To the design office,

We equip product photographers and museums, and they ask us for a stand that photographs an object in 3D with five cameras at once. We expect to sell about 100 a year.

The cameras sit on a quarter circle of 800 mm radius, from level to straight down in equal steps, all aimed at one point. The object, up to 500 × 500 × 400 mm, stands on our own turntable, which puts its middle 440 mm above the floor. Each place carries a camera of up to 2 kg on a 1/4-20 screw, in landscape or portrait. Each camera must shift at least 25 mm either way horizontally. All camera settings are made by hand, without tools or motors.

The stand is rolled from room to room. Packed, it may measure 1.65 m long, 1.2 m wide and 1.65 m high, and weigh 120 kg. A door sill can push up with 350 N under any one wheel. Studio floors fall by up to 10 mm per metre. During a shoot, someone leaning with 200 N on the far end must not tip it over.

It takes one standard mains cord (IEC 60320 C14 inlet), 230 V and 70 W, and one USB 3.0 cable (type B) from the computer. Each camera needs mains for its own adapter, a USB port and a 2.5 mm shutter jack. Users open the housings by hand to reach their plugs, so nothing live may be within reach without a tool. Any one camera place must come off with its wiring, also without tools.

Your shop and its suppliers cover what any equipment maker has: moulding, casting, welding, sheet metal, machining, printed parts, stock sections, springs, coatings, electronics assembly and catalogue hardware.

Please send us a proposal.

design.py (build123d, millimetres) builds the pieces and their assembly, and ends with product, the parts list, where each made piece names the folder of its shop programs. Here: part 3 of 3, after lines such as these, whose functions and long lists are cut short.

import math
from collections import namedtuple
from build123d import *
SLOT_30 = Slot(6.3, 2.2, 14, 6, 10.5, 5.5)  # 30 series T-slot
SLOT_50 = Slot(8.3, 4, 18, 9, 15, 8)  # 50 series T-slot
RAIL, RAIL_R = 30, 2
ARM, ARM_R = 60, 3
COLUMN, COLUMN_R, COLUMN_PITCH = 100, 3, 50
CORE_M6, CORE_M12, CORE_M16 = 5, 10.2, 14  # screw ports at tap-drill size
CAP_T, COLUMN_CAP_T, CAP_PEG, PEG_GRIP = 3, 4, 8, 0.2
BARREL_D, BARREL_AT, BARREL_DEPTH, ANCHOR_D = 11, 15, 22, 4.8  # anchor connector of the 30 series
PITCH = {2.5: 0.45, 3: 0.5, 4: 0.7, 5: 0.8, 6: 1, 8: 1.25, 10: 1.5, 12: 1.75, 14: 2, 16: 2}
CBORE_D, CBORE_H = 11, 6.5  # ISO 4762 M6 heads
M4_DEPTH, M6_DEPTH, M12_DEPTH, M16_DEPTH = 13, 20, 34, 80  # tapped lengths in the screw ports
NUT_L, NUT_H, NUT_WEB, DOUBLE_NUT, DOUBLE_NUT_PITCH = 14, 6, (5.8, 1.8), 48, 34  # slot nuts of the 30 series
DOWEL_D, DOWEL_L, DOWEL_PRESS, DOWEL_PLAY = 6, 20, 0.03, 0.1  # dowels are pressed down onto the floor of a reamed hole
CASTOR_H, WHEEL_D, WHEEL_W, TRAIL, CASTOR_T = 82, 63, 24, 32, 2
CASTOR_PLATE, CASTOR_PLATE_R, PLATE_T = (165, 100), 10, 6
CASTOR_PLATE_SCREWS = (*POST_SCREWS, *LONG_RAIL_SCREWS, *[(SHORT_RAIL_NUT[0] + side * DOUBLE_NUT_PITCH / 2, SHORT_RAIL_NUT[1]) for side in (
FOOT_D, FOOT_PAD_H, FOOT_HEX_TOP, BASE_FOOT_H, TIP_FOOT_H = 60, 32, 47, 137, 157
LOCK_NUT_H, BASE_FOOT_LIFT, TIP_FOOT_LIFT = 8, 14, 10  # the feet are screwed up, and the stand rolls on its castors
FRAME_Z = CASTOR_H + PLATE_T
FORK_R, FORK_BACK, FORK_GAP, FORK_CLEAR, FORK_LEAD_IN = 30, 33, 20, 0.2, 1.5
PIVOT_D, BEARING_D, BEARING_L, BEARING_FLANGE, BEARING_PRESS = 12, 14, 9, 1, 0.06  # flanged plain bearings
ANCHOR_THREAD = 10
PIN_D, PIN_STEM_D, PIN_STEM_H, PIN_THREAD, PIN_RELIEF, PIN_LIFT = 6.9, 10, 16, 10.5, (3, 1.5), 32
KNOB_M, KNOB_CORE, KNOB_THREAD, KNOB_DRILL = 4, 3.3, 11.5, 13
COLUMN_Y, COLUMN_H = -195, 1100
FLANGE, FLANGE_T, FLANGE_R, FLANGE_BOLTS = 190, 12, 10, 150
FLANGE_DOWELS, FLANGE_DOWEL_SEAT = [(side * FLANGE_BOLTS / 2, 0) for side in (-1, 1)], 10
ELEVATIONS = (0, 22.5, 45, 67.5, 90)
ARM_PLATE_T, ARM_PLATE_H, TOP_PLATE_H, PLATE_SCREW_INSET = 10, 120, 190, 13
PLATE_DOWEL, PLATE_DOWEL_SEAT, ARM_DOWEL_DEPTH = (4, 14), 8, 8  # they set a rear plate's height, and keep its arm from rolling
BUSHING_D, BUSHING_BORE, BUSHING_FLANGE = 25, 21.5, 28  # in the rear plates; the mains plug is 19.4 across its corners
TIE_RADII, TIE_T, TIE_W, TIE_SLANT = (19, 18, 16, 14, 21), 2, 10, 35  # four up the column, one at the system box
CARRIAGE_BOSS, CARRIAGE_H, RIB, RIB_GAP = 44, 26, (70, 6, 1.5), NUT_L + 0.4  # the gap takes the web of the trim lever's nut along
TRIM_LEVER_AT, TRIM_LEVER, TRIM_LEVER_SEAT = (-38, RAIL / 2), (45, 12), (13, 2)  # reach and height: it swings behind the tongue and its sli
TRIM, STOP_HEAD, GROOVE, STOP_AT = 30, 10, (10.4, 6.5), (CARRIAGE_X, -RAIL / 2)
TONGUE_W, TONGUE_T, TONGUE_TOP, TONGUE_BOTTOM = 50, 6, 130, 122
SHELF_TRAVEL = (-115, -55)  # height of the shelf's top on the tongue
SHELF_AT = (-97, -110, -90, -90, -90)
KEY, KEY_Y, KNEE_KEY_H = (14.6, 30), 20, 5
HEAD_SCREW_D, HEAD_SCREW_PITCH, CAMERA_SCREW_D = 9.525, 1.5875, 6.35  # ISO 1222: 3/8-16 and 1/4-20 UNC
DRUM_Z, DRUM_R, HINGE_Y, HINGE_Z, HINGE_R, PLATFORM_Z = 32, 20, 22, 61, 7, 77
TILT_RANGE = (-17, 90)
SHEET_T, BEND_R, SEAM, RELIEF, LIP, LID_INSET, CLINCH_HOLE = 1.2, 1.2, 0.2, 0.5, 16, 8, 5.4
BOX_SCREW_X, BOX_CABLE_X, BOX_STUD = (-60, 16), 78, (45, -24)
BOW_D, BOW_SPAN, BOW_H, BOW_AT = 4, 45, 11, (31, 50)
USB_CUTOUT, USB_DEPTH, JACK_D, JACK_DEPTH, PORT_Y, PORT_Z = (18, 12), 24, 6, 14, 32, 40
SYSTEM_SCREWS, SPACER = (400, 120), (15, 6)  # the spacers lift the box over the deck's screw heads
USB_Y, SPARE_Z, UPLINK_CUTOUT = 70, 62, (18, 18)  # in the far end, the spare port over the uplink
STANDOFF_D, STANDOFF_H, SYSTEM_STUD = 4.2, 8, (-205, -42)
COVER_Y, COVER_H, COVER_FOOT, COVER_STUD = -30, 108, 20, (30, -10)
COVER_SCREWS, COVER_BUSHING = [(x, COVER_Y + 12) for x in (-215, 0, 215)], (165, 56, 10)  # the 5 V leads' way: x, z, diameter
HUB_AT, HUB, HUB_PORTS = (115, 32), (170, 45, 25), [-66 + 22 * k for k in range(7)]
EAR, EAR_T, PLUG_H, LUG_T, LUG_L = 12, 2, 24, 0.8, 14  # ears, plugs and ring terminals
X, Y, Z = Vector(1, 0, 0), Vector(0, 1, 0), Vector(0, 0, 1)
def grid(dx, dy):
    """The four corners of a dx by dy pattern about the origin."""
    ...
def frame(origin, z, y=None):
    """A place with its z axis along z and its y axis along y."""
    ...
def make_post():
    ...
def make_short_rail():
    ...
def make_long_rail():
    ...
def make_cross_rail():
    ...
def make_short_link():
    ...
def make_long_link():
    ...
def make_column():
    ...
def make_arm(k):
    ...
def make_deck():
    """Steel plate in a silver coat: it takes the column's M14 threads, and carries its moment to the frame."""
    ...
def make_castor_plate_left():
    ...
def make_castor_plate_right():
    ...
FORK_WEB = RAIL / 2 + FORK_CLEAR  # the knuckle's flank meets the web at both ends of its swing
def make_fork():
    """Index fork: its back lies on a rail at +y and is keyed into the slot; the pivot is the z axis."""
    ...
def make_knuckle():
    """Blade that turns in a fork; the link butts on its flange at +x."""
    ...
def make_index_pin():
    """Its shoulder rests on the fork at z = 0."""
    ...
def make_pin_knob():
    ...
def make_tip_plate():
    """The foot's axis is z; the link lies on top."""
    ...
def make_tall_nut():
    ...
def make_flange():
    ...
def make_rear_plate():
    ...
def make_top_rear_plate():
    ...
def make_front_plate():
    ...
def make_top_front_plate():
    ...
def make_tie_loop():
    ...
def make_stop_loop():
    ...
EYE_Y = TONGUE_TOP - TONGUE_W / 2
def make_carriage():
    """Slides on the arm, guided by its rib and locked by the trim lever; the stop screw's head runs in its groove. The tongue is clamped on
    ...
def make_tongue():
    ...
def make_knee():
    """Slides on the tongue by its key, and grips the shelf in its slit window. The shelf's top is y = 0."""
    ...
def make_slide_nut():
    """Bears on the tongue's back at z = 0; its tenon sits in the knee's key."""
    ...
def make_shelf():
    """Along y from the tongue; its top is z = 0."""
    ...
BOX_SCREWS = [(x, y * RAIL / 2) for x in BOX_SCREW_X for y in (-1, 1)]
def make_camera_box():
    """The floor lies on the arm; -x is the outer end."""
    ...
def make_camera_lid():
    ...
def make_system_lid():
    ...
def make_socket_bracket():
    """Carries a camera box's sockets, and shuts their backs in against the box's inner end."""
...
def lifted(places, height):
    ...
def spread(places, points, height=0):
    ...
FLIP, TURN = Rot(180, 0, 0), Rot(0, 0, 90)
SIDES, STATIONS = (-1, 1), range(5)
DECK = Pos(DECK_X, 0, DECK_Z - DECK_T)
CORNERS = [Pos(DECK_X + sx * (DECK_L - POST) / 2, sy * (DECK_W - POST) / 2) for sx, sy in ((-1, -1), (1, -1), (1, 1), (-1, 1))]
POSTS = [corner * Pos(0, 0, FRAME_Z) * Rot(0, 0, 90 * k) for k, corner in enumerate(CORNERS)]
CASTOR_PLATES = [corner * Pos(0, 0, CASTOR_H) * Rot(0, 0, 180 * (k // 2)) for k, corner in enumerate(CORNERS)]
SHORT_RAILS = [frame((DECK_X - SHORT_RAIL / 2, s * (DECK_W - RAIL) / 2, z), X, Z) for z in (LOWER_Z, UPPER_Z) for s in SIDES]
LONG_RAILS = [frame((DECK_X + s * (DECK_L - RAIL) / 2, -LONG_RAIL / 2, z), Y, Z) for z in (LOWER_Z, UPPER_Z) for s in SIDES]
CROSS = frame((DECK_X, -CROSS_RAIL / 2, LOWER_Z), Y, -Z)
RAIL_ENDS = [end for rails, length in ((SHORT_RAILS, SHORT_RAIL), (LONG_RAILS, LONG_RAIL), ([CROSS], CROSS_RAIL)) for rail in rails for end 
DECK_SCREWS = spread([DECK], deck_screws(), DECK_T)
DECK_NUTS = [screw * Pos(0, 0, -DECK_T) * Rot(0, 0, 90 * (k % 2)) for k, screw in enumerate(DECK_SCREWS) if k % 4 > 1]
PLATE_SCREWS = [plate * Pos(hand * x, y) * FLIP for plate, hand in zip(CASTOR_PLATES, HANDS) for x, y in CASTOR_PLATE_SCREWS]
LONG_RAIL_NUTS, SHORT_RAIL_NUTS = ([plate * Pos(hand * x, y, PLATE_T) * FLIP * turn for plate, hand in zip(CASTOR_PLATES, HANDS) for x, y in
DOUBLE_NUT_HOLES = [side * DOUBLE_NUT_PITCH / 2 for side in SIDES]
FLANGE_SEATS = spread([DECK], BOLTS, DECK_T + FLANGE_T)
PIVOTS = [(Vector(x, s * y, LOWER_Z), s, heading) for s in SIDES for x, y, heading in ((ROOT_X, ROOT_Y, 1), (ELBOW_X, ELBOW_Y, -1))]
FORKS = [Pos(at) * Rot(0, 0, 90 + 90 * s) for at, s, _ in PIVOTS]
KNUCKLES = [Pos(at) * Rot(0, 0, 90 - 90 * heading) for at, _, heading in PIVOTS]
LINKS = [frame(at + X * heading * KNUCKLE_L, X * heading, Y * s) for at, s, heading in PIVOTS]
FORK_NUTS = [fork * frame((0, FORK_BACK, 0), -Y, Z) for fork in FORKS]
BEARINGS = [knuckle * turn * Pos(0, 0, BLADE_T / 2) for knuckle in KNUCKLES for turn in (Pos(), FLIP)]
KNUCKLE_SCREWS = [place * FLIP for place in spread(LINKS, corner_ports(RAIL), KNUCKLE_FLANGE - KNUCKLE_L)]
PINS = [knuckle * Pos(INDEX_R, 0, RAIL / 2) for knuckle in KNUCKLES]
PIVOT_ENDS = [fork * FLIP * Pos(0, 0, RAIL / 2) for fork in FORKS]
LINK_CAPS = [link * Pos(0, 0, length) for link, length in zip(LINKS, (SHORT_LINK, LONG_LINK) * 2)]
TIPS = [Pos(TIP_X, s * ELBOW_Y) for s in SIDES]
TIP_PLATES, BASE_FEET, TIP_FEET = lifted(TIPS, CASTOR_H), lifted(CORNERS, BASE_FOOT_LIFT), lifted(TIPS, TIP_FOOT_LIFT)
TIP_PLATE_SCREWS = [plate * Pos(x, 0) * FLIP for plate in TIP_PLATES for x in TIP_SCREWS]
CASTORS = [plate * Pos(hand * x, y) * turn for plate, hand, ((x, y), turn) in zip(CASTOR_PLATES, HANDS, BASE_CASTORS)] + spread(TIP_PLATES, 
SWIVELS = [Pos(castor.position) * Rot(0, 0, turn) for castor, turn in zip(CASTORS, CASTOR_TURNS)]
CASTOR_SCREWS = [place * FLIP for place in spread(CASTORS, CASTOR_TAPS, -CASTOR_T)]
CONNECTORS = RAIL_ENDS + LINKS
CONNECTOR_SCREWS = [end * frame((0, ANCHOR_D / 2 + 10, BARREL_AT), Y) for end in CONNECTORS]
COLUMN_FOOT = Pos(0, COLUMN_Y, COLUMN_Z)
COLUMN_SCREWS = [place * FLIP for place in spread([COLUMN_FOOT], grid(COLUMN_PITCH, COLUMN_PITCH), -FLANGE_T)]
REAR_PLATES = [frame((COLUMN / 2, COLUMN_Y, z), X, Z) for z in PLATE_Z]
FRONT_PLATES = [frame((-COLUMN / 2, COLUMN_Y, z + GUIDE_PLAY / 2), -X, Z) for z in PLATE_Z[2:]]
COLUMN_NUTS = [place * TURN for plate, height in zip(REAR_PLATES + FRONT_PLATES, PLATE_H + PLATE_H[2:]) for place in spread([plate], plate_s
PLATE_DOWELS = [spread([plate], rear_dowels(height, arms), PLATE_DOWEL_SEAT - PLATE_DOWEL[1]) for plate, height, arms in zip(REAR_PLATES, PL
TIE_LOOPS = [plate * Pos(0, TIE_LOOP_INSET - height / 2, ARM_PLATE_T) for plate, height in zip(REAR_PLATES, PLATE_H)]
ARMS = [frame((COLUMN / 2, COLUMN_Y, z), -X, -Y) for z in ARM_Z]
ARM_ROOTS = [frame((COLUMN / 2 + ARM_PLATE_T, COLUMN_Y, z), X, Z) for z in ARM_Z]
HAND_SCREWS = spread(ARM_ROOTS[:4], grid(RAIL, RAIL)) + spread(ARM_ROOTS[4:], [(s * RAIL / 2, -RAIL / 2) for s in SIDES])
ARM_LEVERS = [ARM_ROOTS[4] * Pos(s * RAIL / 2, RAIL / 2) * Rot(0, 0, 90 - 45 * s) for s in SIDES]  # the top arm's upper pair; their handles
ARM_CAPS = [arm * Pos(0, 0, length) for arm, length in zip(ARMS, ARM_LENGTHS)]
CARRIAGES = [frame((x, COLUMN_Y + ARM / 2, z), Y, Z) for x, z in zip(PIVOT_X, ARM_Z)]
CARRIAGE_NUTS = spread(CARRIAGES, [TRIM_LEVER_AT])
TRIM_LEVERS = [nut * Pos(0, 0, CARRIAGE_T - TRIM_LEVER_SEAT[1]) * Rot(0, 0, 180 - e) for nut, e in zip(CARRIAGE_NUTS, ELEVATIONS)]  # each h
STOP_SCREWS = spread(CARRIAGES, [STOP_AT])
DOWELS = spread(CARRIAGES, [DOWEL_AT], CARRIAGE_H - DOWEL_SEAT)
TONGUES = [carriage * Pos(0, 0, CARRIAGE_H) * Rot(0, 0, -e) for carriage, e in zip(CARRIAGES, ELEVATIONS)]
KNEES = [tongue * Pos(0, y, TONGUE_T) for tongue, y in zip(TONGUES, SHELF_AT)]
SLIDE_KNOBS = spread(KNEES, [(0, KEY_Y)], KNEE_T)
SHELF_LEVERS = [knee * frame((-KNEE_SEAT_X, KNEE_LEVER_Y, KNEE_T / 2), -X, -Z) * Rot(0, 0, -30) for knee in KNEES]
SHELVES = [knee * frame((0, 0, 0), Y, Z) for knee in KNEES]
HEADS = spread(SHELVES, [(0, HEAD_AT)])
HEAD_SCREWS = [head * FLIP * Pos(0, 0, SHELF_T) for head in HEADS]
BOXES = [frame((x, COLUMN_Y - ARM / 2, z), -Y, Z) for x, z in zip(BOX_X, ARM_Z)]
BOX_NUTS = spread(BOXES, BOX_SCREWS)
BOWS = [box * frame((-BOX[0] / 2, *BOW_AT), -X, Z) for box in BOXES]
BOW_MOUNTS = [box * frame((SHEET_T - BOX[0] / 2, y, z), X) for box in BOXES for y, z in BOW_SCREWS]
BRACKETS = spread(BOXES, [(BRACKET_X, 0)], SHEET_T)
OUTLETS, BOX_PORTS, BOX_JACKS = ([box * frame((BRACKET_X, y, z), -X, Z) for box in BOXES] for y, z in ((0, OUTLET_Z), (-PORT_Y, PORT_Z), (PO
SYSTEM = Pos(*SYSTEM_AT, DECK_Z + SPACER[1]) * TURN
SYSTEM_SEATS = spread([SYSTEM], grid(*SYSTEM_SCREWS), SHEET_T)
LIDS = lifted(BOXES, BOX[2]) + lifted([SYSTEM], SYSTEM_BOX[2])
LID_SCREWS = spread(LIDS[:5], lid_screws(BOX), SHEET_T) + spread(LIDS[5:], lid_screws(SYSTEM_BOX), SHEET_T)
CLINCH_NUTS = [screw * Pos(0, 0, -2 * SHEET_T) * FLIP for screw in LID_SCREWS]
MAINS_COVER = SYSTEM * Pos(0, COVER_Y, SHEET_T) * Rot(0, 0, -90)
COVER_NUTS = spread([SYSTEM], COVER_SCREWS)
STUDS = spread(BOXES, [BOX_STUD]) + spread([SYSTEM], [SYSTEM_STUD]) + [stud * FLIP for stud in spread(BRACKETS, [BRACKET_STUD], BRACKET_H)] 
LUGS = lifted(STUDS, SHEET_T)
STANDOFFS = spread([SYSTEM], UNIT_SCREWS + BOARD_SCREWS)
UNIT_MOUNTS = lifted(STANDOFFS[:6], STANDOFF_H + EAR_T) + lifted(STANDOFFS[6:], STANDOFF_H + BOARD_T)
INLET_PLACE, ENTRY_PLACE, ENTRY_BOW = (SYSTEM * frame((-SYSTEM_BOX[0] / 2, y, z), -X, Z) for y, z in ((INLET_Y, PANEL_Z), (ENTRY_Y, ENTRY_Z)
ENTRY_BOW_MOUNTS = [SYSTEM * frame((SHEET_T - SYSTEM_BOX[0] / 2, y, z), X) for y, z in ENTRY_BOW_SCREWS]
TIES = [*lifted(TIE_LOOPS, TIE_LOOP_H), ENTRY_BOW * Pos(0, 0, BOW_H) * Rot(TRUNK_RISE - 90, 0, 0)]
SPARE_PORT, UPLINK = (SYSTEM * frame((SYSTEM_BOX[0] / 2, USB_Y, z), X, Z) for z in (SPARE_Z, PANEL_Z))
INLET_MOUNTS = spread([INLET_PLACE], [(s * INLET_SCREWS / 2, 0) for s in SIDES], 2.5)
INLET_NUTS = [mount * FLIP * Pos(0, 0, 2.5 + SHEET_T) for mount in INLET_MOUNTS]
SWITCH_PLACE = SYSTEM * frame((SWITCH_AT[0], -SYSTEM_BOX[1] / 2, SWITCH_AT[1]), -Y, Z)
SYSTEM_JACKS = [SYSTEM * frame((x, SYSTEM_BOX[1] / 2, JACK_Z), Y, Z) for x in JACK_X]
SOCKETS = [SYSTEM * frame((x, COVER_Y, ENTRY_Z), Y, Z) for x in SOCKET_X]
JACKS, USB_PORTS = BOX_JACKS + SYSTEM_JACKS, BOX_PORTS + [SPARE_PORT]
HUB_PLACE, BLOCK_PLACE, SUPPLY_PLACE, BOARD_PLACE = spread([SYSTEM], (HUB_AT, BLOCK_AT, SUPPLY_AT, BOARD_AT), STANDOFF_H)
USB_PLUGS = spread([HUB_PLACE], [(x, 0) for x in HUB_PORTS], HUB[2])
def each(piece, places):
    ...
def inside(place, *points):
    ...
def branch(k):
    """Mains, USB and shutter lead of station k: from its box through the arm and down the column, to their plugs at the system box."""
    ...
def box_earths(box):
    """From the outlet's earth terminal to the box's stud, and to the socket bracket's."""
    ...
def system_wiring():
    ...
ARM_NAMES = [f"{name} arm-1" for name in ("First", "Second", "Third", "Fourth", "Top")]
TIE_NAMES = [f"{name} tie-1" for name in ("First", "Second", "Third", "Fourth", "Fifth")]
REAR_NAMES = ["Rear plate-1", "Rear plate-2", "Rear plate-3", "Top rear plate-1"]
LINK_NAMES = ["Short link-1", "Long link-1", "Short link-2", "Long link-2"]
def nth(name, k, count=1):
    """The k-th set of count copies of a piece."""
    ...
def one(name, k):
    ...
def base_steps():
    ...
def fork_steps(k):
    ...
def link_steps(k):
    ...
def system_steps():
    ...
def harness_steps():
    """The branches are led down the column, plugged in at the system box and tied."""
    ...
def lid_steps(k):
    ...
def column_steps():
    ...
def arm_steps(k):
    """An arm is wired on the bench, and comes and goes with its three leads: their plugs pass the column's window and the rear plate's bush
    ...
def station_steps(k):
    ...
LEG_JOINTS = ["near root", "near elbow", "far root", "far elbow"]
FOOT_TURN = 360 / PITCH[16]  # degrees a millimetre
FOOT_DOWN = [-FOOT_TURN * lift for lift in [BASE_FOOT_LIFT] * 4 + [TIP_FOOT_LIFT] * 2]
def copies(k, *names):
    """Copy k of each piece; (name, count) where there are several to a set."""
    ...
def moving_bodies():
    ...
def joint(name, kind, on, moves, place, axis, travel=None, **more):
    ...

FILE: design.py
def joints_and_stops():
    joints, stops = [], []

    def stopped(entry, low, high):
        joints.append(entry)
        stops.extend({"joint": entry["name"], "at": at, "between": pair} for at, pair in zip(entry["range"], (low, high)) if pair)

    for k, e in enumerate(ELEVATIONS):
        n = k + 1
        carriage, tongue, knee, base, body, platform = (one(name, k) for name in ("Carriage", "Tongue", "Knee", "Head base", "Head body", "Head platform"))
        stopped(joint(f"trim {n}", "slide", "frame", f"carriage {n}", CARRIAGES[k], X, (-TRIM, TRIM), holds_by=[carriage, ARM_NAMES[k]]), *[[carriage, one("Stop screw", k)]] * 2)
        stopped(joint(f"angle {n}", "hinge", f"carriage {n}", f"tongue {n}", TONGUES[k], -Z, (-e, 90 - e), holds_by=[tongue, carriage]), *[[tongue, one("Stop dowel", k)]] * 2)
        stopped(joint(f"slot {n}", "slide", f"tongue {n}", f"shelf {n}", KNEES[k] * Pos(0, KEY_Y), Y, [end - SHELF_AT[k] for end in SHELF_TRAVEL], holds_by=[knee, tongue]), *[[knee, tongue]] * 2)
        stopped(joint(f"tilt {n}", "hinge", f"shelf {n}", f"head {n}", HEADS[k] * DRUM, -Z, TILT_RANGE, holds_by=[body, base]), *[[body, base]] * 2)
        stopped(joint(f"portrait {n}", "hinge", f"head {n}", f"platform {n}", HEADS[k] * HINGE, -Z, (0, 90), holds_by=[platform, body]), *[[platform, body]] * 2)
    # A pin locks its leg at steps of 45 degrees only.
    for k, name in enumerate(LEG_JOINTS):
        _, side, heading = PIVOTS[k]
        after = {f"{name} pin": PIN_LIFT} | ({} if k % 2 else {f"{LEG_JOINTS[k + 1]} pin": PIN_LIFT, LEG_JOINTS[k + 1]: 180})
        on = f"{LEG_JOINTS[k - 1]} link" if k % 2 else "frame"
        stopped(joint(name, "hinge", on, f"{name} link", KNUCKLES[k], Z * side * heading, (0, 180), after=after, holds_by=[one("Index pin", k), one("Fork", k)]), *[[one("Knuckle", k), one("Fork", k)]] * 2)
        stopped(joint(f"{name} pin", "slide", f"{name} link", f"{name} pin", PINS[k], Z, (0, PIN_LIFT), comes_out=True), [one("Index pin", k), one("Fork", k)], None)
    # A foot's range ends on the floor; a base foot turns on for 25 mm more and lifts the stand to level it
    for k, foot in enumerate(CORNERS + TIPS):
        n, on = k + 1, "frame" if k < 4 else f"{LEG_JOINTS[2 * k - 7]} link"
        joints.append(joint(f"swivel {n}", "hinge", on, f"castor {n}", SWIVELS[k], Z))
        joints.append(joint(f"wheel {n}", "hinge", f"castor {n}", f"wheel {n}", SWIVELS[k] * Pos(AXLE), Y))
        up = FOOT_TURN * (CASTOR_H - FOOT_HEX_TOP - LOCK_NUT_H * (k < 4)) + FOOT_DOWN[k]
        joints.append(joint(f"foot {n}", "screw", on, f"foot {n}", foot * Pos(0, 0, FRAME_Z), Z, (FOOT_DOWN[k], up), pitch=PITCH[16], **({"after": {f"lock nut {n}": -up}} if k < 4 else {})))
        if k < 4:
            joints.append(joint(f"lock nut {n}", "screw", f"foot {n}", f"lock nut {n}", foot * Pos(0, 0, CASTOR_H - LOCK_NUT_H), Z, (-up, -FOOT_DOWN[k]), pitch=PITCH[16], after={f"foot {n}": FOOT_DOWN[k]}))
    return joints, stops


def all_joins():
    boxes = [*nth("Camera box", 0, 5), "System box-1"]
    joins = [[dowel, "Flange-1", "press"] for dowel in nth("Flange dowel", 0, 2)] + [["Column cap-1", "Column-1", "press"]]
    joins += [[one("Plate dowel", k), plate, "press"] for k, plate in enumerate(plate for plate, dowels in zip(REAR_NAMES, PLATE_DOWELS) for _ in dowels)]
    joins += [[tie, loop, "tie"] for tie, loop in zip(TIE_NAMES, [*nth("Tie loop", 0, 4), "Bow handle-6"])]  # each closes on its own hooks, without a knot
    for k in range(4):
        joins += [[one("Link cap", k), LINK_NAMES[k], "press"], *[[bearing, one("Knuckle", k), "press"] for bearing in nth("Pivot bearing", k, 2)]]
        joins.append([one("Tie loop", k), REAR_NAMES[k], "glue"])  # retaining compound
    joins += [[one("Tall nut", k), one("Tip plate", k), "weld"] for k in (0, 1)]  # TIG fillet round the hexagon
    for k in STATIONS:
        joins += [[one("Arm cap", k), ARM_NAMES[k], "press"], [one("Lead clamp", k), one("Camera box", k), "snap"], [one("Cable bushing", k), REAR_NAMES[min(k, 3)], "press"]]
        joins += [[one("Stop dowel", k), one("Carriage", k), "press"], [one("Shelf", k), one("Knee", k), "clamp"], [one("Stop loop", k), one("Tongue", k), "weld"]]  # TIG plug welds
        joins += [[one(name, k), one("Socket bracket", k), "snap"] for name in ("Camera outlet", "USB port")] + [[one("Mains socket", k), "Mains cover-1", "snap"]]
        joins += [[plug, socket, "press"] for plug, socket in zip(copies(k, "Camera adapter", "Mains plug", "Shutter plug"), copies(k, "Camera outlet", "Mains socket") + copies(5 + k, "Shutter jack"))]  # plugged in, held by sprung contacts
    for k, (box, cover) in enumerate(zip(boxes, [*nth("Socket bracket", 0, 5), "Mains cover-1"])):
        joins += [[part, box, "press"] for part in copies(k, ("Clinch nut", 4), "Earth stud")] + [[one("Earth stud", 6 + k), cover, "press"]]  # self-clinching
    joins += [[part, "System box-1", "press"] for part in copies(0, ("Standoff", len(STANDOFFS)), ("Cover nut", len(COVER_NUTS)))] + [["Cover bushing-1", "Mains cover-1", "press"]]
    joins += [[part, "System box-1", "snap"] for part in ("USB port-6", "USB uplink-1", "Mains switch-1", "Entry bushing-1")]
    return joins + [[plug, "USB hub-1", "press"] for plug in nth("USB plug", 0, len(HUB_PORTS))]  # plugged in, held by sprung contacts


def made(material, finish, *names):
    return {name: {"folder": name.lower().replace(" ", "_"), "material": material, "finish": finish} for name in names}


def standard(size, *names, **more):
    return {name: {"bought": size, **more} for name in names}


def bought(what, material, finish, grams, *names, threads=()):
    return standard(what, *names, material=material, finish=finish, grams=grams, **({"threads": list(threads)} if threads else {}))


def thread(male, d, start, end, pitch=None, at=(0, 0)):
    return {"male": male, "d": d, "pitch": pitch or PITCH[d], "from": [*at, start], "to": [*at, end]}


def nut_threads(*holes):
    return [thread(False, 6, -SLOT_30.lip, -SLOT_30.lip - NUT_H, at=(x, 0)) for x in holes]

def parts_list():
    # Castor, connector, fork, knuckle and tip screws and the pins' knobs go in with thread-locking compound; fork and knuckle screws are class 12.9
    castor, head = "swivel castor, 63 mm polyurethane wheel, 82 high, 100 kg", "two-way tripod head with tilt lock and portrait lock, 3 kg"
    short_foot, long_foot = "levelling foot M16 x 90, pad 60, 5 kN", "levelling foot M16 x 110, pad 60, 5 kN"
    steel, zinc, black, nylon = "steel", "zinc steel", "black plastic", "PA6"
    pieces = {}
    for some in (
        made("aluminium 6063-T6", "aluminium", "Post", "Short rail", "Long rail", "Cross rail", "Short link", "Long link", "Column", *(name[:-2] for name in ARM_NAMES)),
        made("aluminium 6061-T6", "aluminium", "Flange", "Rear plate", "Top rear plate", "Front plate", "Top front plate", "Carriage", "Knee", "Shelf"),
        made("mild steel S235", "#c6c8cb paint", "Deck"), made("mild steel S235", zinc, "Slide nut"),
        made("mild steel S235", "#74767a paint", "Castor plate left", "Castor plate right", "Tip plate", "Tall nut"),
        made("steel C45", "blackened steel", "Fork", "Knuckle"), made("alloy steel 42CrMo4", "blackened steel", "Index pin"),
        made("stainless steel 304", "stainless steel", "Tongue", "Stop loop", "Tie loop"),
        made("steel DC01", "black paint", "Camera box", "Camera lid", "System box", "System lid"),
        made("galvanised steel DX51D", zinc, "Socket bracket", "Mains cover"),
        made("acetal (POM)", "white plastic", "Pin knob"),
        made("FR4", "green plastic", "Trigger board"),
        standard("ISO4762 M14x30", "Flange screw", finish=zinc), standard("ISO7089 M14", "Flange washer", finish=zinc), standard("ISO10642 M12x40", "Column screw"),
        standard("ISO7380 M6x20", "Deck screw", finish=zinc), standard("ISO7380 M6x10", "Box screw"), standard("ISO7380 M6x12", "Bracket screw"), standard("ISO10642 M6x20", "Post screw"), standard("ISO10642 M6x16", "Rail screw", "Tip screw"),
        standard("ISO4762 M6x16", "Plate screw", finish=zinc), standard("ISO4762 M6x20", "Fork screw"), standard("ISO4762 M4x16", "Knuckle screw"), standard("ISO4026 M6x10", "Connector screw", finish=zinc),
        standard("ISO7380 M5x8", "Castor screw", finish=zinc), standard("ISO7380 M5x16", "System screw"), standard("ISO4762 M6x8", "Stop screw"), standard("ISO4762 M3x6", "Unit screw"),
        standard("ISO7380 M3x8", "Inlet screw", finish=zinc), standard("ISO4032 M3", "Inlet nut"), standard("ISO4762 M2.5x6", "Bow screw"), standard("ISO4035 M16", "Lock nut"),
        standard("ISO7089 M10", "Pivot washer"), standard("ISO7040 M10", "Pivot nut"), standard("ISO7380 M4x6", "Cover screw", finish=zinc),
        standard("CLINCH M4", "Clinch nut", "Cover nut"), standard("ISO4032 M4", "Earth nut"), standard("STANDOFF M3x8", "Standoff"), standard("STUD M4x12", "Earth stud"),
        bought("hardened dowel pin ISO 8734 6 x 20", "bearing steel 100Cr6", steel, 4.4, "Stop dowel", "Flange dowel"), bought("hardened dowel pin ISO 8734 4 x 14", "bearing steel 100Cr6", steel, 1.4, "Plate dowel"),
        bought("split washer DIN 127 B14", steel, zinc, 6, "Split washer"),
        bought("spacer 5.3 x 15 x 6", "aluminium 6061-T6", "aluminium", 2.5, "System spacer"),
        bought("wide washer ISO 7093 M8", steel, zinc, 6, "Angle washer"),
        bought("slot nut M6 with ball catch, 30 series", steel, zinc, 6, "Deck nut", "Long rail nut", "Tip nut", "Box nut", "Stop nut", threads=nut_threads(0)),
        bought("slot nut M6 with guide web and ball catch, 30 series", steel, zinc, 7, "Carriage nut", threads=nut_threads(0)),
        bought("double slot nut 2 x M6 at 34 with ball catch, 30 series", steel, zinc, 23, "Short rail nut", "Fork nut", threads=nut_threads(*DOUBLE_NUT_HOLES)),
        bought("slot nut M6 with ball catch, 50 series", steel, zinc, 18, "Column nut", threads=[thread(False, 6, -SLOT_50.lip, -SLOT_50.lip - 8)]),
        bought("profile connector anchor with round head, 30 series", steel, zinc, 6, "Rail anchor"),
        bought("profile connector anchor with M6 end, class 10.9, 30 series", steel, zinc, 5, "Link anchor", threads=[thread(True, 6, 0, 1.5 - ANCHOR_THREAD)]),
        bought("profile connector barrel, 30 series", steel, zinc, 11, "Connector barrel", threads=[{"male": False, "d": 6, "pitch": 1, "from": [0, RAIL / 2 - 1, BARREL_AT], "to": [0, 0, BARREL_AT]}]),
        bought("low-head shoulder screw 12 x 30, M10", steel, "blackened steel", 39, "Pivot bolt", threads=[thread(True, 10, -RAIL, -RAIL - 15)]),
        bought("flanged plain bush 12 x 14 x 9, steel-backed PTFE", steel, "tin", 3.7, "Pivot bearing"),
        bought(castor, steel, zinc, 75, "Castor top"), bought(castor, steel, zinc, 115, "Castor fork"), bought(castor, "TPU", black, 85, "Castor wheel"),
        bought(short_foot, nylon, black, 60, "Base foot pad"), bought(short_foot, steel, zinc, 198, "Base foot stud", threads=[thread(True, 16, FOOT_HEX_TOP, BASE_FOOT_H)]),
        bought(long_foot, nylon, black, 60, "Tip foot pad"), bought(long_foot, steel, zinc, 215, "Tip foot stud", threads=[thread(True, 16, FOOT_HEX_TOP, TIP_FOOT_H)]),
        bought("profile end cap 30 x 30", nylon, black, 3, "Link cap"), bought("profile end cap 60 x 60", nylon, black, 13, "Arm cap"), bought("profile end cap 100 x 100", nylon, black, 48, "Column cap"),
        bought("knurled hand screw M6 x 25, steel stud", steel, "white plastic", 9, "Arm hand screw", threads=[thread(True, 6, 0, -25)]),
        bought("knurled hand screw M4 x 8, steel stud", steel, black, 2, "Lid screw", threads=[thread(True, 4, 0, -8)]),
        bought("star knob screw M6 x 30, steel stud", steel, black, 16, "Slide knob", threads=[thread(True, 6, 0, -30)]),
        bought("tripod knob screw 3/8-16 x 20, steel stud", steel, black, 22, "Head screw", threads=[thread(True, HEAD_SCREW_D, 0, -20, HEAD_SCREW_PITCH)]),
        bought("clamping lever screw M8 x 25", steel, "grey paint", 77, "Angle lever", threads=[thread(True, 8, 0, -25)]),
        bought("clamping lever screw M6 x 20", steel, "grey paint", 35, "Shelf lever", threads=[thread(True, 6, 0, -20)]),
        bought("clamping lever screw M6 x 25", steel, "grey paint", 36, "Arm lever", threads=[thread(True, 6, 0, -25)]),
        bought("flat clamping lever screw M6 x 16, 12 high", steel, "grey paint", 30, "Trim lever", threads=[thread(True, 6, 0, -16)]),
        bought(head, "aluminium A380", "black paint", 125, "Head base", threads=[thread(False, HEAD_SCREW_D, 0, 10, HEAD_SCREW_PITCH)]),
        bought(head, "aluminium A380", "black paint", 160, "Head body"), bought(head, "aluminium A380", "black paint", 85, "Head platform"), bought(head, "aluminium A380", "grey paint", 5, "Head lever"),
        bought("bow handle 45 mm, tapped M2.5", "stainless steel 304", "chrome", 6, "Bow handle", threads=[thread(False, 2.5, 0, 5.5, at=(s * BOW_SPAN / 2, 0)) for s in SIDES]),
        bought("hook-and-loop cable tie, 10 wide", "fabric", "black fabric", 3, *(name[:-2] for name in TIE_NAMES)),
        bought("cable grommet bush 25 mm", nylon, black, 2, "Cable bushing"), bought("cable grommet bush 10 mm", nylon, black, 0.5, "Cover bushing"), bought("square snap-in grommet bush 46 x 46", nylon, black, 5, "Entry bushing"),
        bought("split snap-in cable gland 18 mm with cap nut and three-hole rubber insert", nylon, black, 7, "Lead clamp"),
        bought("open grommet 24 x 16 for 1.2 mm sheet", "rubber EPDM", "black rubber", 1, "Notch grommet"),
        bought("snap-in multi-standard mains outlet 250 V 10 A, earthed, with shutters and shrouded terminals", "PC V0", black, 22, "Camera outlet"),
        bought("plug-in camera adapter 100-240 V to 8 V 12 W, Europlug with sleeved pins", "PC V0", black, 110, "Camera adapter"),
        bought("snap-in USB 3.0 type A panel socket", "PC V0", black, 8, "USB port"), bought("snap-in USB 3.0 type B panel socket", "PC V0", black, 8, "USB uplink"),
        bought("USB 3.0 type A plug", "PVC", black, 6, "USB plug"), bought("2.5 mm three-pole plug", "PVC", black, 3, "Shutter plug"),
        bought("2.5 mm three-pole panel jack, insulated from the panel, sleeved lugs", nylon, black, 1.5, "Shutter jack", threads=[thread(True, JACK_D, -SHEET_T, 3, 0.5)]),
        bought("panel nut M6 x 0.5", "brass C360", "chrome", 0.5, "Jack nut", threads=[thread(False, JACK_D, 0, 2, 0.5)]),
        bought("IEC C14 mains inlet 250 V with fuse T2A and insulating boot", "PA6 V0", black, 20, "Mains inlet"), bought("two-pole rocker switch 250 V 10 A with insulating boot", "PA6 V0", black, 12, "Mains switch"),
        bought("snap-in three-pole installation socket 250 V 16 A, keyed and touch-proof", "PA6 V0", black, 8, "Mains socket"),
        bought("three-pole installation plug 250 V 16 A, keyed and latching, with cord grip", "PA6 V0", black, 10, "Mains plug"),
        bought("toothed ring terminal M4", "copper", "tin", 1, "Earth terminal"), bought("toothed ring terminal M5", "copper", "tin", 1.5, "Frame terminal"),
        bought("USB 3.0 hub, 7 ports, 5 V 10 W, steel case", steel, "dark grey paint", 280, "USB hub"),
        bought("finger-safe terminal block, 3 poles x 8 ways, 250 V 16 A", "PA6 V0", "grey plastic", 130, "Terminal block"),
        bought("encapsulated power supply 100-240 V to 5 V 3 A 15 W", "PC V0", black, 120, "Power supply"),
    ):
        pieces |= some
    pieces["Index pin"]["threads"] = [thread(True, KNOB_M, PIN_STEM_H + PIN_RELIEF[1], PIN_STEM_H + PIN_THREAD)]
    pieces["Post"]["threads"] = [thread(False, 16, 0, M16_DEPTH)]
    pieces["Pin knob"]["threads"] = [thread(False, KNOB_M, 0, KNOB_THREAD)]
    return pieces


def show():
    def stations(**moves):
        return {f"{name} {k + 1}": value[k] if isinstance(value, list) else value for name, value in moves.items() for k in STATIONS}

    def pins(lift):
        return {f"{name} pin": lift for name in LEG_JOINTS}

    base_feet, tip_feet = ({f"foot {k + 1}": FOOT_DOWN[k] for k in feet} for feet in (range(4), (4, 5)))
    lock_nuts = {f"lock nut {k + 1}": -FOOT_DOWN[k] for k in range(4)}
    on_axis = [SHELF_TRAVEL[0] - at for at in SHELF_AT]
    return [
        {"move": base_feet | pins(PIN_LIFT), "seconds": 0.8},
        {"move": lock_nuts | {"near elbow": 180, "far elbow": 180}, "seconds": 1},
        {"move": {"near root": 135, "far root": 135}, "seconds": 1},
        {"move": pins(0) | tip_feet | stations(trim=20, angle=[20, 20, -20, -20, -20]), "seconds": 1},
        {"move": stations(trim=0, angle=0, slot=on_axis, tilt=55), "seconds": 1},
        {"move": stations(tilt=0, portrait=90), "seconds": 1},
        {"move": stations(portrait=0), "seconds": 0.7}]


if __name__ == "__main__":
    slot_nut, double_nut = make_slot_nut(SLOT_30, NUT_L, NUT_H), make_slot_nut(SLOT_30, DOUBLE_NUT, NUT_H, DOUBLE_NUT_HOLES)
    flush_screw, dowel, clinch_nut = make_countersunk_screw(6, 16), make_dowel(DOWEL_D, DOWEL_L), make_flanged_sleeve(4, CLINCH_HOLE, 0.9, 7.9, 2)
    assembly = Compound(children=[
        DECK * make_deck(),  # Deck-1
        *each(make_post(), POSTS),  # Post
        *each(make_short_rail(), SHORT_RAILS),  # Short rail
        *each(make_long_rail(), LONG_RAILS),  # Long rail
        CROSS * make_cross_rail(),  # Cross rail-1
        *each(make_anchor(), RAIL_ENDS),  # Rail anchor
        *each(make_anchor(threaded=True), LINKS),  # Link anchor
        *each(make_barrel(), CONNECTORS),  # Connector barrel
        *each(make_set_screw(6, 10), CONNECTOR_SCREWS),  # Connector screw
        *each(make_button_screw(6, 20), DECK_SCREWS),  # Deck screw
        *each(slot_nut, DECK_NUTS),  # Deck nut
        *each(make_castor_plate_left(), CASTOR_PLATES[0::2]),  # Castor plate left
        *each(make_castor_plate_right(), CASTOR_PLATES[1::2]),  # Castor plate right
        *each(make_countersunk_screw(6, 20), [s for k, s in enumerate(PLATE_SCREWS) if k % len(CASTOR_PLATE_SCREWS) < 2]),  # Post screw
        *each(flush_screw, [s for k, s in enumerate(PLATE_SCREWS) if k % len(CASTOR_PLATE_SCREWS) > 1]),  # Rail screw
        *each(slot_nut, LONG_RAIL_NUTS),  # Long rail nut
        *each(double_nut, SHORT_RAIL_NUTS),  # Short rail nut
        *each(make_castor_top(), CASTORS),  # Castor top
        *each(make_castor_fork(), SWIVELS),  # Castor fork
        *each(make_castor_wheel(), SWIVELS),  # Castor wheel
        *each(make_button_screw(5, 8), CASTOR_SCREWS),  # Castor screw
        *each(make_foot_pad(), BASE_FEET),  # Base foot pad
        *each(make_foot_stud(BASE_FOOT_H), BASE_FEET),  # Base foot stud
        *each(make_nut(16, 24, LOCK_NUT_H), lifted(CORNERS, CASTOR_H - LOCK_NUT_H)),  # Lock nut
        *each(make_fork(), FORKS),  # Fork
        *each(make_cap_screw(6, 20), spread(FORK_NUTS, [(x, 0) for x in DOUBLE_NUT_HOLES], FORK_BACK - FORK_WEB - CBORE_H)),  # Fork screw
        *each(double_nut, FORK_NUTS),  # Fork nut
        *each(make_knuckle(), KNUCKLES),  # Knuckle
        *each(make_cap_screw(4, 16), KNUCKLE_SCREWS),  # Knuckle screw
        *each(make_flanged_sleeve(PIVOT_D + 0.04, BEARING_D + BEARING_PRESS, BEARING_L - BEARING_FLANGE, 20, BEARING_FLANGE), BEARINGS),  # Pivot bearing
        *each(make_pivot_bolt(), lifted(FORKS, RAIL / 2)),  # Pivot bolt
        *each(make_washer(10.5, 20, 2), PIVOT_ENDS),  # Pivot washer
        *each(make_lock_nut(10, 16, 8.4, 3), lifted(PIVOT_ENDS, 2)),  # Pivot nut
        *each(make_index_pin(), PINS),  # Index pin
        *each(make_pin_knob(), lifted(PINS, PIN_STEM_H)),  # Pin knob
        *each(make_short_link(), LINKS[0::2]),  # Short link
        *each(make_long_link(), LINKS[1::2]),  # Long link
        *each(make_end_cap(RAIL, RAIL_R, CAP_T, CORE_M6, [(0, 0)]), LINK_CAPS),  # Link cap
        *each(make_tip_plate(), TIP_PLATES),  # Tip plate
        *each(make_tall_nut(), lifted(TIP_PLATES, PLATE_T)),  # Tall nut
        *each(flush_screw, TIP_PLATE_SCREWS),  # Tip screw
        *each(slot_nut, lifted(TIP_PLATE_SCREWS, -PLATE_T)),  # Tip nut
        *each(make_foot_pad(), TIP_FEET),  # Tip foot pad
        *each(make_foot_stud(TIP_FOOT_H), TIP_FEET),  # Tip foot stud
        COLUMN_FOOT * Pos(0, 0, -FLANGE_T) * make_flange(),  # Flange-1
        *each(dowel, spread([COLUMN_FOOT], FLANGE_DOWELS, FLANGE_DOWEL_SEAT - FLANGE_T - DOWEL_L)),  # Flange dowel
        *each(make_washer(15, 28, 2.5), FLANGE_SEATS),  # Flange washer
        *each(make_washer(14.2, 24.1, 3, split=1), lifted(FLANGE_SEATS, 2.5)),  # Split washer
        *each(make_cap_screw(14, 30), lifted(FLANGE_SEATS, 5.5)),  # Flange screw
        COLUMN_FOOT * make_column(),  # Column-1
        *each(make_countersunk_screw(12, 40), COLUMN_SCREWS),  # Column screw
        COLUMN_FOOT * Pos(0, 0, COLUMN_H) * make_end_cap(COLUMN, COLUMN_R, COLUMN_CAP_T, CORE_M12, grid(COLUMN_PITCH, COLUMN_PITCH)),  # Column cap-1
        *each(make_rear_plate(), REAR_PLATES[:3]),  # Rear plate
        REAR_PLATES[3] * make_top_rear_plate(),  # Top rear plate-1
        FRONT_PLATES[0] * make_front_plate(),  # Front plate-1
        FRONT_PLATES[1] * make_top_front_plate(),  # Top front plate-1
        *each(make_dowel(*PLATE_DOWEL), sum(PLATE_DOWELS, [])),  # Plate dowel
        *each(make_cap_screw(6, 16), lifted(COLUMN_NUTS, ARM_PLATE_T - CBORE_H)),  # Plate screw
        *each(make_slot_nut(SLOT_50, 20, 8), COLUMN_NUTS),  # Column nut
        *each(make_tie_loop(), TIE_LOOPS),  # Tie loop
        TIES[0] * make_tie(TIE_RADII[0]),  # First tie-1
        TIES[1] * make_tie(TIE_RADII[1]),  # Second tie-1
        TIES[2] * make_tie(TIE_RADII[2]),  # Third tie-1
        TIES[3] * make_tie(TIE_RADII[3]),  # Fourth tie-1
        TIES[4] * make_tie(TIE_RADII[4], BOW_D),  # Fifth tie-1
        ARMS[0] * make_arm(0),  # First arm-1
        ARMS[1] * make_arm(1),  # Second arm-1
        ARMS[2] * make_arm(2),  # Third arm-1
        ARMS[3] * make_arm(3),  # Fourth arm-1
        ARMS[4] * make_arm(4),  # Top arm-1
        *each(make_hand_screw(6, 25, 14, 16), HAND_SCREWS),  # Arm hand screw
        *each(make_clamp_lever(6, 25, 45), ARM_LEVERS),  # Arm lever
        *each(make_end_cap(ARM, ARM_R, CAP_T, CORE_M6, grid(RAIL, RAIL)), ARM_CAPS),  # Arm cap
        *each(make_flanged_sleeve(BUSHING_BORE, BUSHING_D + PEG_GRIP, 5, BUSHING_FLANGE, 1.5), ARM_ROOTS),  # Cable bushing
        *each(make_carriage(), CARRIAGES),  # Carriage
        *each(make_flat_lever(6, 16, *TRIM_LEVER), TRIM_LEVERS),  # Trim lever
        *each(make_slot_nut(SLOT_30, NUT_L, NUT_H, web=True), CARRIAGE_NUTS),  # Carriage nut
        *each(make_cap_screw(6, 8), STOP_SCREWS),  # Stop screw
        *each(slot_nut, STOP_SCREWS),  # Stop nut
        *each(dowel, DOWELS),  # Stop dowel
        *each(make_tongue(), TONGUES),  # Tongue
        *each(make_stop_loop(), spread(TONGUES, [(0, EYE_Y)], TONGUE_T)),  # Stop loop
        *each(make_washer(8.4, 24, 2), lifted(CARRIAGES, CARRIAGE_H + TONGUE_T)),  # Angle washer
        *each(Rot(0, 0, -40) * make_clamp_lever(8, 25, 63), lifted(CARRIAGES, CARRIAGE_H + TONGUE_T + 2)),  # Angle lever
        *each(make_knee(), KNEES),  # Knee
        *each(make_slide_nut(), spread(KNEES, [(0, KEY_Y)], -TONGUE_T)),  # Slide nut
        *each(make_hand_screw(6, 30, 25, 18, flutes=7), SLIDE_KNOBS),  # Slide knob
        *each(make_shelf(), SHELVES),  # Shelf
        *each(make_clamp_lever(6, 20, 45), SHELF_LEVERS),  # Shelf lever
        *each(make_hand_screw(HEAD_SCREW_D, 20, 30, 12), HEAD_SCREWS),  # Head screw
        *each(make_head_base(), HEADS),  # Head base
        *each(make_head_body(), HEADS),  # Head body
        *each(make_head_platform(), HEADS),  # Head platform
        *each(make_head_lever(), HEADS),  # Head lever
        *each(make_camera_box(), BOXES),  # Camera box
        *each(make_camera_lid(), LIDS[:5]),  # Camera lid
        *each(make_button_screw(6, 10), spread(BOXES, BOX_SCREWS[:2], SHEET_T)),  # Box screw
        *each(make_button_screw(6, 12), spread(BOXES, BOX_SCREWS[2:], 2 * SHEET_T)),  # Bracket screw
        *each(make_lead_clamp(), spread(BOXES, [(BOX_CABLE_X, 0)], SHEET_T)),  # Lead clamp
        *each(make_notch_grommet(), BOXES),  # Notch grommet
        *each(slot_nut, BOX_NUTS),  # Box nut
        *each(make_bow_handle(), [*BOWS, ENTRY_BOW]),  # Bow handle
        *each(make_cap_screw(2.5, 6), BOW_MOUNTS + ENTRY_BOW_MOUNTS),  # Bow screw
        *each(make_socket_bracket(), BRACKETS),  # Socket bracket
        *each(make_outlet(), OUTLETS),  # Camera outlet
        *each(make_camera_adapter(), lifted(OUTLETS, 2)),  # Camera adapter
        *each(make_usb_socket(USB_CUTOUT, USB_A), USB_PORTS),  # USB port
        *each(make_jack(), JACKS),  # Shutter jack
        *each(make_nut(JACK_D, 8, 2), JACKS),  # Jack nut
        *each(clinch_nut, CLINCH_NUTS),  # Clinch nut
        *each(make_hand_screw(4, 8, 8, 10), LID_SCREWS),  # Lid screw
        *each(make_pin(4, 12), STUDS),  # Earth stud
        *each(make_ring_terminal(4), LUGS),  # Earth terminal
        *each(make_nut(4, 7, 3.2), lifted(LUGS, LUG_T)),  # Earth nut
        SYSTEM * make_system_box(),  # System box-1
        LIDS[5] * make_system_lid(),  # System lid-1
        *each(make_washer(5.3, *SPACER), spread([SYSTEM], grid(*SYSTEM_SCREWS), -SPACER[1])),  # System spacer
        SYSTEM_SEATS[0] * make_ring_terminal(5),  # Frame terminal-1
        *each(make_button_screw(5, 16), lifted(SYSTEM_SEATS[:1], LUG_T) + SYSTEM_SEATS[1:]),  # System screw
        *each(make_washer(3, STANDOFF_D, STANDOFF_H), STANDOFFS),  # Standoff
        *each(make_cap_screw(3, 6), UNIT_MOUNTS),  # Unit screw
        INLET_PLACE * make_inlet(),  # Mains inlet-1
        *each(make_button_screw(3, 8), INLET_MOUNTS),  # Inlet screw
        *each(make_nut(3, 5.5, 2.4), INLET_NUTS),  # Inlet nut
        SWITCH_PLACE * make_switch(),  # Mains switch-1
        UPLINK * make_usb_socket(UPLINK_CUTOUT, USB_B),  # USB uplink-1
        ENTRY_PLACE * make_entry_bushing(),  # Entry bushing-1
        MAINS_COVER * make_mains_cover(),  # Mains cover-1
        *each(clinch_nut, [nut * FLIP for nut in COVER_NUTS]),  # Cover nut
        *each(make_button_screw(4, 6), lifted(COVER_NUTS, 2 * SHEET_T)),  # Cover screw
        SYSTEM * frame((COVER_BUSHING[0], COVER_Y, COVER_BUSHING[1]), Y) * make_flanged_sleeve(COVER_BUSHING[2] - 3, COVER_BUSHING[2] + PEG_GRIP, 4, COVER_BUSHING[2] + 3, 1.5),  # Cover bushing-1
        *each(make_mains_socket(), SOCKETS),  # Mains socket
        *each(make_mains_plug(), lifted(SOCKETS, 2)),  # Mains plug
        *each(make_jack_plug(), lifted(SYSTEM_JACKS, 3)),  # Shutter plug
        HUB_PLACE * make_hub(),  # USB hub-1
        *each(make_usb_plug(), USB_PLUGS),  # USB plug
        BLOCK_PLACE * make_terminal_block(),  # Terminal block-1
        SUPPLY_PLACE * make_supply(),  # Power supply-1
        BOARD_PLACE * make_trigger_board(),  # Trigger board-1
    ])
    joints, stops = joints_and_stops()

    product = {
        "name": "3D MultiArm 2000 photography stand",
        "yearly": 100,
        "pieces": parts_list(),
        "bodies": {"frame": ["Deck-1"], **moving_bodies()},
        "joins": all_joins(),
        "joints": joints,
        "stops": stops,
        "drives": [],  # the stand is sold without motors; the turntable that turns the object is a product of its own
        "tools": [{"on": one("Head platform", k), "at": list(inside(HEADS[k], (0, 0, PLATFORM_Z))[0]), "payload_kg": 2} for k in STATIONS],
        # Mains, 100-240 V, 0.7 A: inlet with its T2A fuse, two-pole switch, terminal block; from there two cores to the 5 V supply and three
        #   to each of five sockets, and from each socket a plugged three-core lead to a camera outlet (12 W adapter). All cores are 1.0 mm2.
        #   Every terminal and single core lies under an earthed steel cover that needs a key; a lid opens only on sheathed leads, plugs and 5 V.
        # Earth: inlet, the system box's stud, block; from there to the mains cover, to the deck, and through each outlet to its box and socket
        #   bracket: 0.08 ohm to the top box. The paint is masked round every stud.
        # 5 V, 2 A of the supply's 3: from there to the hub, which feeds the five camera ports, the spare port and the trigger board (0.1 A).
        # Data: type B uplink to the hub; one USB lead to each camera box. Shutter: the board's ten optocouplers, five jacks, one lead to each box.
        # The board's leads end in JST XH plugs, which aren't drawn
        # The three short leads from a box to its camera come with the camera
        # There is no motor, brake, sensor or stop button.
        "cables": [*(lead for k in STATIONS for lead in branch(k)), *(wire for box in BOXES for wire in box_earths(box)), *system_wiring()],
        "order": [
            *base_steps(), *fork_steps(0), *fork_steps(2), *(step for k in range(4) for step in link_steps(k)), *system_steps(), *column_steps(),
            *(step for k in STATIONS for step in arm_steps(k)), *(step for k in STATIONS for step in station_steps(k)),
            *harness_steps(), *(step for k in range(6) for step in lid_steps(k))],
        "show": show(),
        "carries": [{"on": [one("Head platform", k)], "newtons": 20} for k in STATIONS],
        # The load is a door sill under a folded leg's castor.
        "spec": {"grams": 100000, "volts": 230, "watts": 70, "loads": [{"on": "Tip plate-1", "newtons": 350, "way": [0, 0, 1], "at": list(CASTORS[4].position)}]},
    }
